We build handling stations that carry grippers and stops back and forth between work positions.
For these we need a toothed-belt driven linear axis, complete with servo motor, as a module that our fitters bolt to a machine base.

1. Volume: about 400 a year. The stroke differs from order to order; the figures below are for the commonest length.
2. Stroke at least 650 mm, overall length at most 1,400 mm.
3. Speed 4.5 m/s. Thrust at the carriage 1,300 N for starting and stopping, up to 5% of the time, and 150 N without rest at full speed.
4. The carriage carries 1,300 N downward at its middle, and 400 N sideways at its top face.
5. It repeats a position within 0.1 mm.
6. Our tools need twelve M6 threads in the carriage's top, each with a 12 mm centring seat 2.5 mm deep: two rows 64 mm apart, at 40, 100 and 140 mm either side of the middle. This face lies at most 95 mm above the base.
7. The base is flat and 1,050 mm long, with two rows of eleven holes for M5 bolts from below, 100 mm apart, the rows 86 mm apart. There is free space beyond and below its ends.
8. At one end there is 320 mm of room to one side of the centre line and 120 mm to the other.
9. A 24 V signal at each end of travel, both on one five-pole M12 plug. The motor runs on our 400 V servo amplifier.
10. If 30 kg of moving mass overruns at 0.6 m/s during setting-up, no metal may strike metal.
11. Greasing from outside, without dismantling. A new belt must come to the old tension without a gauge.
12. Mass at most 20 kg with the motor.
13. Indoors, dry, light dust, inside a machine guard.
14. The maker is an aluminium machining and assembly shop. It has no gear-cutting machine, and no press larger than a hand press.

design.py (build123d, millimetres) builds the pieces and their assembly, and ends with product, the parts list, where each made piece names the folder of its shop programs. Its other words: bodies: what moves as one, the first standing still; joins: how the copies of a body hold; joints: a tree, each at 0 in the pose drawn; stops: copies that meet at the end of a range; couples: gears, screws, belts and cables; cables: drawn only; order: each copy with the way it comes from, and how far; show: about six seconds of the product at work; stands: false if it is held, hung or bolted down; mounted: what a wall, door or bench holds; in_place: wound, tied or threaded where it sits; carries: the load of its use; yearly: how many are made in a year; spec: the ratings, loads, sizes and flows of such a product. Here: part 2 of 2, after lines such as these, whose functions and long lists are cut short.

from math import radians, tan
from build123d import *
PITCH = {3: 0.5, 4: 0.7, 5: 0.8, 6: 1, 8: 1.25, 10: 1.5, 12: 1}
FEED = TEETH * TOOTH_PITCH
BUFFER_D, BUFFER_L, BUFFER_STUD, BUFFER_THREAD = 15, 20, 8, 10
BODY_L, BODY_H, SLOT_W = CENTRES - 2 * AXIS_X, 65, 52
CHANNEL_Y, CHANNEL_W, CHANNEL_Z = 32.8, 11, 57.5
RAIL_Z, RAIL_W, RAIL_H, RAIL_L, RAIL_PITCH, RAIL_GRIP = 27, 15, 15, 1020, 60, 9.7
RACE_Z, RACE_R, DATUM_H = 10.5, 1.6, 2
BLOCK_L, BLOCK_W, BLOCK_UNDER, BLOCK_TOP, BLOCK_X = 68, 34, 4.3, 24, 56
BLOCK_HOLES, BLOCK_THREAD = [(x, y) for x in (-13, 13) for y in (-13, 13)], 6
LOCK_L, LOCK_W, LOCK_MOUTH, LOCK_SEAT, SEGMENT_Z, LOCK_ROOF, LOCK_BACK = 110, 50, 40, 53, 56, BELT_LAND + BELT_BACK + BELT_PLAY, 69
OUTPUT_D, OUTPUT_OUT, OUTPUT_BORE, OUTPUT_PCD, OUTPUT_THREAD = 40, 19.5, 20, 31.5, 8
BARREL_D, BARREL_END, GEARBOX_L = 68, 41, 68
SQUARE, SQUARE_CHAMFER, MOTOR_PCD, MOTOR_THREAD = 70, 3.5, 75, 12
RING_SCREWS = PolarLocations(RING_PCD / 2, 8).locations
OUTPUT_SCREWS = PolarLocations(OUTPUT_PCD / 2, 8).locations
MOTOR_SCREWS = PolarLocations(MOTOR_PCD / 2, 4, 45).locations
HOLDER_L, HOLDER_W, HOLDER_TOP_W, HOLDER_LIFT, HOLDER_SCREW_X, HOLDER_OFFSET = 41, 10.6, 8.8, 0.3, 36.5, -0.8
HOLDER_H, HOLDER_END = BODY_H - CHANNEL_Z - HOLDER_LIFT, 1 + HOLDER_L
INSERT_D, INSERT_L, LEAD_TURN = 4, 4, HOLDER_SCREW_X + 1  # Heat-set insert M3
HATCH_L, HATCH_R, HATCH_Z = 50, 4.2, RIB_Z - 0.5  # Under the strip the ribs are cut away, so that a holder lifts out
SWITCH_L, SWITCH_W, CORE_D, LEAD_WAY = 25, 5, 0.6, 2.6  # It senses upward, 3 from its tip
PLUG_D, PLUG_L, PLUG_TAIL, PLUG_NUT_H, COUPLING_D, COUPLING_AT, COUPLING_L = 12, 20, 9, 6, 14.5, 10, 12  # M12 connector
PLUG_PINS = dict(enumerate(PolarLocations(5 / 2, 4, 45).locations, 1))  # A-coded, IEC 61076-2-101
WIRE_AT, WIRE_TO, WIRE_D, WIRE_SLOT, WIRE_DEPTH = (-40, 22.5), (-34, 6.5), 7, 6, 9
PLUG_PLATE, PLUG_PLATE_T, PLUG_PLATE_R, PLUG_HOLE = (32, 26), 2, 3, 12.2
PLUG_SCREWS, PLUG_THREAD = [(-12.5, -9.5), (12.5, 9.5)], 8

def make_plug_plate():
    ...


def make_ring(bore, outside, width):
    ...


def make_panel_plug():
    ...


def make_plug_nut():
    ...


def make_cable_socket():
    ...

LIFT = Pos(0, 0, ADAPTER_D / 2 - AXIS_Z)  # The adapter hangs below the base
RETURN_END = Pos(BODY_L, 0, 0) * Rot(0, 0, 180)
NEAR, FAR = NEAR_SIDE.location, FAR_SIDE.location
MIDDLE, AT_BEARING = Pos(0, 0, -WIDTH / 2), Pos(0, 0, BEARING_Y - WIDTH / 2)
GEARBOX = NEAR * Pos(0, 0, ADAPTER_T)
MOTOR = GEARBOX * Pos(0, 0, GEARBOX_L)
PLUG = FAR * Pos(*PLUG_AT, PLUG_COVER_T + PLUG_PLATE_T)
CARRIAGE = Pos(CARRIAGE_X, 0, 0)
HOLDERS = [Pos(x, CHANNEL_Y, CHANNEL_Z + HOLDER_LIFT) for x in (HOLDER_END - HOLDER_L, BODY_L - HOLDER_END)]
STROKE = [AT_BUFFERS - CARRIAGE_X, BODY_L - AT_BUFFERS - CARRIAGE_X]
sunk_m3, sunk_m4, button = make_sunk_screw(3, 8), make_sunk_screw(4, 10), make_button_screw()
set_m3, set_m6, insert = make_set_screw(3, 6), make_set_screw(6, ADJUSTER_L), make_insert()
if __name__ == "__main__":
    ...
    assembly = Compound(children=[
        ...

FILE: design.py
        *[at * Pos(HOLDER_SCREW_X, HOLDER_OFFSET, 6 - HOLDER_LIFT) * set_m3 for at in HOLDERS],  # Holder screw
        PLUG * Pos(0, 0, -PLUG_PLATE_T) * make_plug_plate(),  # Plug plate-1
        *[PLUG * Pos(at) * button for at in PLUG_SCREWS],  # Plug plate screw
        PLUG * make_panel_plug(),  # Panel plug-1

        PLUG * Pos(0, 0, -PLUG_PLATE_T - PLUG_NUT_H) * make_plug_nut(),  # Plug nut-1
        PLUG * Pos(0, 0, COUPLING_AT) * make_ring(PLUG_D, COUPLING_D, COUPLING_L),  # Socket nut-1
        PLUG * Pos(0, 0, COUPLING_AT + COUPLING_L) * make_cable_socket(),  # Cable socket-1
    ])
    assembly.location = LIFT


def copies(name, count, first=1):
    return [f"{name}-{i}" for i in range(first, first + count)]


def made(name, material, finish):
    return {name: {"folder": name.lower().replace(" ", "_"), "material": material, "finish": finish}}


def put(names, way, travel):
    return {"put": names, "from": way, "travel": travel}


def threads(size, start, end, places=(Pos(),), male=False):
    return [{"male": male, "d": size, "pitch": PITCH[size], "from": [at.position.X, at.position.Y, start], "to": [at.position.X, at.position.Y, end]} for at in places]


def point(place):
    return list((LIFT * place).position)


def from_the_side(name, face, places, length):
    """Screws that are brought in from the side, and then forward into their holes."""
    return [{"put": [f"{name}-{i}"], "path": [[0, -length, 0], list((face * at).position - face.position)]} for i, at in enumerate(places, 1)]


def lead(holder, signal, *way):
    """The three cores of a switch's lead: along the channel, through the drive housing and the plug cover, to the plug."""
    # They lie in one jacket, 2.4 across, and are soldered to the plug's pins
    run = [*((holder * Pos(x, HOLDER_OFFSET, HOLDER_H - SWITCH_W / 2), LEFT) for x in (0, -2)), *((Pos(at), LEFT) for at in way),
           (FAR * Pos(*WIRE_AT, -2), BACK), (FAR * Pos(*WIRE_AT, 2), BACK), (FAR * Pos(*WIRE_TO, 7), DOWN)]
    return [{"d": CORE_D, "finish": colour + " plastic",
             "through": [*(["frame", point(Pos(0, 0, rise * CORE_D) * at), heading] for at, heading in run),
                         ["frame", point(PLUG * PLUG_PINS[pin] * Pos(0, 0, -PLUG_TAIL)), BACK]]}
            for colour, rise, pin in (("brown", -1, 1), ("blue", 0, 3), ("black", 1, signal))]


UP, DOWN, LEFT, RIGHT, FRONT, BACK = [0, 0, 1], [0, 0, -1], [-1, 0, 0], [1, 0, 0], [0, -1, 0], [0, 1, 0]
PROFILE, PLATE, STRONG, SHEET = "aluminium 6063-T6", "aluminium 6061-T6", "aluminium 7075-T6", "stainless steel 304"
ANODISED, DARK, BRIGHT = "aluminium", "#38393b plastic", "stainless steel"
BEARING, SOCKET = "BEARING 6005", "angled cable socket M12, 5 poles, with lead"
GEAR = ("servo gear motor 400 V 1500 W, 8000 rpm, 3 Nm at standstill, 12 Nm peak, 70 square, with encoder "
        "and planetary flange gearbox size 64, 4:1, on taper roller bearings for 2400 N")
PASSING = CHANNEL_Y + HOLDER_W / 2 - LEAD_WAY / 2, CHANNEL_Z + LEAD_WAY / 2

product = {
    "name": "Toothed-belt linear axis",
    "yearly": 400,
    "pieces": {
        **made("Body", PROFILE, ANODISED),
        **made("Clamp bar", PROFILE, ANODISED),
        **made("Clip strip", "PVC", DARK),
        **made("Switch strip", "PVC", DARK),
        **made("Drive housing", PLATE, ANODISED),
        **made("Return housing", PLATE, ANODISED),
        **made("Housing cover", "ABS", DARK),
        **made("Bearing cover", PLATE, ANODISED),
        **made("Plug cover", PLATE, ANODISED),
        **made("Plug plate", SHEET, BRIGHT),
        **made("Gearbox adapter", PLATE, ANODISED),
        **made("Drive pulley", PLATE, "aluminium"),
        **made("Return pulley", PLATE, "aluminium"),
        **made("Pulley flange", PLATE, "aluminium"),
        **made("Drive shaft", "steel C45", "blackened steel"),
        **made("Intermediate plate", PLATE, ANODISED),
        **made("Carriage plate", PLATE, ANODISED),
        **made("Carriage cover", SHEET, BRIGHT),
        **made("Pressure piece", STRONG, ANODISED),
        **made("Clamp segment", STRONG, "aluminium"),
        **made("Switch holder", "ABS", DARK),
        **made("Switch target", "galvanised steel DX51D", "zinc steel"),
        "Rail": {"bought": "ball guide rail size 15, 1020 long, hardened and ground", "material": "steel", "finish": "steel"},
        "Guide block": {"bought": "ball guide block size 15, with seals, lubricators and top grease port", "material": "steel", "finish": "steel", "grams": 140,
                        "threads": threads(4, BLOCK_TOP, BLOCK_TOP - BLOCK_THREAD, map(Pos, BLOCK_HOLES))},
        "Belt": {"bought": "toothed belt AT10, 45 wide, polyurethane with steel cords", "material": "TPU", "finish": "#55554f plastic", "grams": 750},
        "Gearbox": {"bought": GEAR, "material": "steel", "finish": "nickel", "grams": 950, "threads": threads(5, GEARBOX_L, GEARBOX_L - MOTOR_THREAD, MOTOR_SCREWS)},
        "Gearbox output": {"bought": GEAR, "material": "steel", "finish": "steel", "threads": threads(5, -OUTPUT_OUT, OUTPUT_THREAD - OUTPUT_OUT, OUTPUT_SCREWS)},
        "Motor": {"bought": GEAR, "finish": "black paint", "grams": 2900},
        "Inner ring": {"bought": BEARING},
        "Outer ring": {"bought": BEARING},
        "Grease nipple": {"bought": "funnel grease nipple DIN 3405 D4, to drive in", "material": "steel", "finish": "zinc steel"},
        "O-ring": {"bought": "ORING 1.8x1.8", "material": "rubber NBR"},
        "Buffer": {"bought": "polyurethane buffer 15 x 20, 80 Shore A, with M4 stud", "material": "TPU", "finish": "black rubber", "threads": threads(4, 0, -BUFFER_STUD, male=True)},
        "Slot nut": {"bought": "flat slot nut M4", "material": "steel", "finish": "zinc steel", "threads": threads(4, 0, -4)},
        "Limit switch": {"bought": "inductive switch 5 x 5 x 25, PNP normally closed, 10 to 30 V, 1.5 mm", "finish": DARK, "grams": 5},

        "Panel plug": {"bought": "panel plug M12, 5 poles", "material": "brass", "finish": "nickel", "threads": threads(PLUG_D, 0, -PLUG_TAIL, male=True) + threads(PLUG_D, 8, PLUG_L, male=True)},
        "Plug nut": {"bought": "ISO4035 M12x1"},
        "Socket nut": {"bought": SOCKET, "material": "brass", "finish": "nickel", "threads": threads(PLUG_D, 0, PLUG_L - COUPLING_AT)},
        "Cable socket": {"bought": SOCKET, "finish": "black plastic", "grams": 12},
        "Rail screw": {"bought": "ISO4762 M4x16", "finish": "blackened steel"},
        "Housing screw": {"bought": "ISO4762 M6x20", "finish": BRIGHT},
        "Bearing cover screw": {"bought": "ISO4762 M6x16", "finish": "blackened steel"},
        "Plug cover screw": {"bought": "ISO4762 M6x25", "finish": "blackened steel"},
        "Adapter screw": {"bought": "ISO4762 M5x20"},
        "Gearbox screw": {"bought": "ISO4762 M4x12", "finish": BRIGHT},
        "Shaft screw": {"bought": "ISO4762 M5x12"},  # class 12.9, 9 Nm
        "Draw screw": {"bought": "ISO4762 M8x30"},  # class 12.9, 30 Nm: the taper then carries 110 Nm
        "Draw washer": {"bought": "ISO7089 M8"},
        "Motor screw": {"bought": "ISO4762 M5x16", "finish": BRIGHT},
        "Block screw": {"bought": "ISO10642 M4x10", "finish": BRIGHT},
        "Plate screw": {"bought": "ISO4762 M4x12", "finish": BRIGHT},  # A2-80, 3 Nm
        "Tension screw": {"bought": "ISO4762 M6x35", "finish": BRIGHT},  # 2.5 Nm against the adjusting screw, which sets the belt to 1500 N
        "Housing cover screw": {"bought": "ISO10642 M4x10", "finish": BRIGHT},
        "Carriage cover screw": {"bought": "ISO10642 M3x8", "finish": "blackened steel"},
        "Plug plate screw": {"bought": "ISO7380 M3x8", "finish": BRIGHT},
        "Adjusting screw": {"bought": "ISO4026 M6x12"},
        "Grease stopper": {"bought": "ISO4026 M6x6"},
        "Holder screw": {"bought": "ISO4026 M3x6", "finish": "blackened steel"},
        "Holder insert": {"bought": "INSERT M3x4"},
        "Datum dowel": {"bought": "ISO2338 4x12"},
    },
    "bodies": {
        "frame": ["Body-1"],
        "drive": ["Drive pulley-1", "Drive shaft-1", "Draw screw-1", "Draw washer-1", "Gearbox output-1", *copies("Shaft screw", 8), *copies("Pulley flange", 2), "Inner ring-1"],
        "idler": ["Return pulley-1", *copies("Pulley flange", 2, 3), *copies("Inner ring", 2, 2)],
        "carriage": ["Carriage plate-1", "Intermediate plate-1", "Carriage cover-1", *copies("Block screw", 8), *copies("Plate screw", 8),
                     *copies("Tension screw", 4), *copies("Carriage cover screw", 4), *copies("O-ring", 4), *copies("Grease nipple", 2), *copies("Grease stopper", 2),
                     *(copy for name in ("Guide block", "Pressure piece", "Clamp segment", "Adjusting screw", "Switch target", "Datum dowel") for copy in copies(name, 2))],
    },
    "joins": [
        *[[copy, "Drive pulley-1", "press"] for copy in ("Drive shaft-1", "Inner ring-1", *copies("Pulley flange", 2))],
        *[[copy, "Return pulley-1", "press"] for copy in copies("Inner ring", 2, 2) + copies("Pulley flange", 2, 3)],
        *[[copy, "Carriage plate-1", "press"] for copy in copies("Datum dowel", 2) + copies("Grease nipple", 2)],
        *[[stopper, "Intermediate plate-1", "glue"] for stopper in copies("Grease stopper", 2)],  # thread sealant
        *[[f"Limit switch-{i}", f"Switch holder-{i}", "glue"] for i in (1, 2)],
        *[[f"Holder insert-{i}", f"Switch holder-{i}", "press"] for i in (1, 2)],  # pressed in hot
        *[[target, "Carriage plate-1", "glue"] for target in copies("Switch target", 2)],
        *[[f"Adjusting screw-{i}", f"Pressure piece-{i}", "glue"] for i in (1, 2)],  # sealing lacquer
        *[[screw, "Carriage plate-1", "glue"] for screw in copies("Tension screw", 4)],  # thread locker that can be undone
        ["Clip strip-1", "Body-1", "snap"],
        ["Switch strip-1", "Body-1", "snap"],
    ],
    "joints": [
        {"name": "drive", "type": "hinge", "on": "frame", "moves": "drive", "at": point(NEAR * MIDDLE), "axis": BACK, "range": [x * 360 / FEED for x in STROKE]},
        {"name": "idler", "type": "hinge", "on": "frame", "moves": "idler", "at": point(RETURN_END * NEAR * MIDDLE), "axis": BACK},
        {"name": "travel", "type": "slide", "on": "frame", "moves": "carriage", "at": point(CARRIAGE * Pos(0, 0, RAIL_Z + RACE_Z)), "axis": RIGHT, "range": STROKE},
    ],
    "stops": [
        {"joint": "travel", "at": STROKE[0], "between": ["Intermediate plate-1", "Buffer-1"]},
        {"joint": "travel", "at": STROKE[1], "between": ["Intermediate plate-1", "Buffer-3"]},
    ],
    "couples": [
        {"follows": "idler", "drive": "drive", "between": ["Return pulley-1", "Drive pulley-1"], "belt": "Belt-1"},
        # The belt's teeth lie in both clamp segments, and pull the carriage either way
        {"follows": "travel", "drive": "drive", "ratio": FEED / 360, "between": ["Clamp segment-1", "Drive pulley-1"], "belt": "Belt-1"},
    ],
    "cables": lead(HOLDERS[0], 2) + lead(HOLDERS[1], 4, (HOLDER_L + 10, CHANNEL_Y, PASSING[1]), (LEAD_TURN, *PASSING), (0, *PASSING)),
    "order": [
        {"put": ["Body-1"]},
        put(copies("Slot nut", 17), LEFT, BODY_L),
        put(["Rail-1"], UP, 50),
        put(copies("Rail screw", 17), UP, 50),
        put(copies("Guide block", 2), RIGHT, 650),
        {"group": "drive end", "steps": [{"put": ["Drive housing-1"]}, put(copies("Buffer", 2), RIGHT, 15)]},
        {"group": "return end", "steps": [{"put": ["Return housing-1"]}, put(copies("Buffer", 2, 3), LEFT, 15)]},
        put(["@drive end"], LEFT, 30),
        put(["@return end"], RIGHT, 30),
        put(copies("Housing screw", 4), LEFT, 110),
        put(copies("Housing screw", 4, 5), RIGHT, 110),
        *[{"group": f"switch {i}", "steps": [{"put": [f"Switch holder-{i}"]}, put([f"Holder insert-{i}"], DOWN, 10), put([f"Limit switch-{i}"], UP, 10)]} for i in (1, 2)],
        *[{"put": [f"@switch {i}"], "path": [[way * (HATCH_L + HOLDER_L) / 2, 0, 0], [0, 0, 20]]} for i, way in ((1, 1), (2, -1))],
        put(copies("Holder screw", 2), UP, 15),
        put(["Clip strip-1", "Switch strip-1"], UP, 20),
        put(copies("O-ring", 2), UP, 30),
        {"group": "bridge", "steps": [{"put": ["Intermediate plate-1"]}, put(["Grease stopper-1"], FRONT, 15), put(["Grease stopper-2"], BACK, 15)]},
        put(["@bridge"], UP, 40),
        put(copies("Block screw", 8), UP, 40),
        {"group": "return pulley", "steps": [
            {"put": ["Return pulley-1"]}, put(["Pulley flange-4"], FRONT, 20), put(["Pulley flange-3"], BACK, 20),
            put(["Inner ring-3", "Outer ring-3"], FRONT, 20), put(["Inner ring-2", "Outer ring-2"], BACK, 20),
        ]},
        put(["Bearing cover-1"], BACK, 30),
        put(copies("Bearing cover screw", 4), BACK, 40),
        put(["@return pulley"], FRONT, 90),
        put(["Bearing cover-2"], FRONT, 30),
        put(copies("Bearing cover screw", 4, 5), FRONT, 40),
        put(["Gearbox adapter-1"], FRONT, 30),
        put(copies("Adapter screw", 4), FRONT, 50),
        {"group": "gear motor", "steps": [
            {"put": ["Gearbox-1", "Gearbox output-1", "Motor-1"]},
            *from_the_side("Motor screw", MOTOR, MOTOR_SCREWS, 18),
            put(["Drive shaft-1"], BACK, 10),
            put(copies("Shaft screw", 8), BACK, 20),
        ]},
        put(["@gear motor"], FRONT, 100),
        *from_the_side("Gearbox screw", GEARBOX, RING_SCREWS, 14),
        {"group": "drive pulley", "steps": [
            {"put": ["Drive pulley-1"]}, put(["Pulley flange-1"], FRONT, 20), put(["Pulley flange-2"], BACK, 20), put(["Inner ring-1", "Outer ring-1"], BACK, 20),
        ]},
        put(["@drive pulley"], BACK, 90),
        put(["Draw washer-1"], BACK, 20),
        put(["Draw screw-1"], BACK, 50),
        put(["Plug cover-1"], BACK, 30),
        put(copies("Plug cover screw", 4), BACK, 40),
        {"group": "plate", "steps": [
            {"put": ["Carriage plate-1"]}, put([*copies("Datum dowel", 2), "Grease nipple-2"], FRONT, 20), put(["Grease nipple-1"], BACK, 20),
            put(copies("Switch target", 2) + copies("O-ring", 2, 3), DOWN, 15),
        ]},
        *[{"group": f"lock {i}", "steps": [{"put": [f"Pressure piece-{i}"]}, put([f"Clamp segment-{i}"], way, LOCK_L)]} for i, way in ((1, RIGHT), (2, LEFT))],
        put(["@lock 1", "@lock 2"], UP, 30),
        # An open length, fed through the body and round both pulleys; each end goes through its pressure piece and is drawn back into it on its segment
        {"put": ["Belt-1"], "in_place": "threaded"},
        put(["@plate"], UP, 30),
        put(copies("Plate screw", 8), UP, 30),
        put([*copies("Tension screw", 2), "Adjusting screw-1"], LEFT, 45),
        put([*copies("Tension screw", 2, 3), "Adjusting screw-2"], RIGHT, 45),
        put(["Carriage cover-1"], UP, 15),
        put(copies("Carriage cover screw", 4), UP, 15),
        put(copies("Housing cover", 2), UP, 90),
        put(copies("Housing cover screw", 6), UP, 20),
        {"group": "plug", "steps": [{"put": ["Plug plate-1"]}, put(["Panel plug-1"], BACK, 15), put(["Plug nut-1"], FRONT, 15)]},
        put(["@plug"], BACK, 20),
        put(copies("Plug plate screw", 2), BACK, 15),
        put(["Socket nut-1", "Cable socket-1"], BACK, 20),
        put(["Clamp bar-1"], FRONT, 30),
        put(["Clamp bar-2"], BACK, 30),
    ],
    "show": [
        {"move": {"drive": 350 * 360 / FEED}, "seconds": 1.5},
        {"move": {"drive": -325 * 360 / FEED}, "seconds": 3},
        {"move": {"drive": 0}, "seconds": 1.5},
    ],
    "carries": [{"on": ["Carriage plate-1"], "newtons": 1500}],
    "stands": False,
    # The bars are bolted to the base and hold the body down on it; the machine's guard covers belt and carriage
    "mounted": ["Body-1", *copies("Clamp bar", 2)],
    "spec": {
        "size": [1235, 385, None],
        "grams": 17500,
        "volts": 24,  # For the switches; the motor takes 400 V, its earth and its protection from the machine's amplifier
        "work": [
            {"drive": "drive", "by": "motor", "out": "travel", "travel": 700, "newtons": 200, "rated": 6800},  # Without rest, at full speed
            {"drive": "drive", "by": "motor", "out": "travel", "travel": 700, "newtons": 1505, "rated": 45600},  # Peak, to start and stop: 6% of the time
        ],
        "loads": [{"joint": "drive", "newton_metres": 38.3}, {"on": "Carriage plate-1", "newtons": 450, "way": BACK}],
        "mates": [["Carriage plate-1", "M6"], ["Clamp bar-1", "M5"], ["Gearbox adapter-1", "PCD 79"]],
    },
}
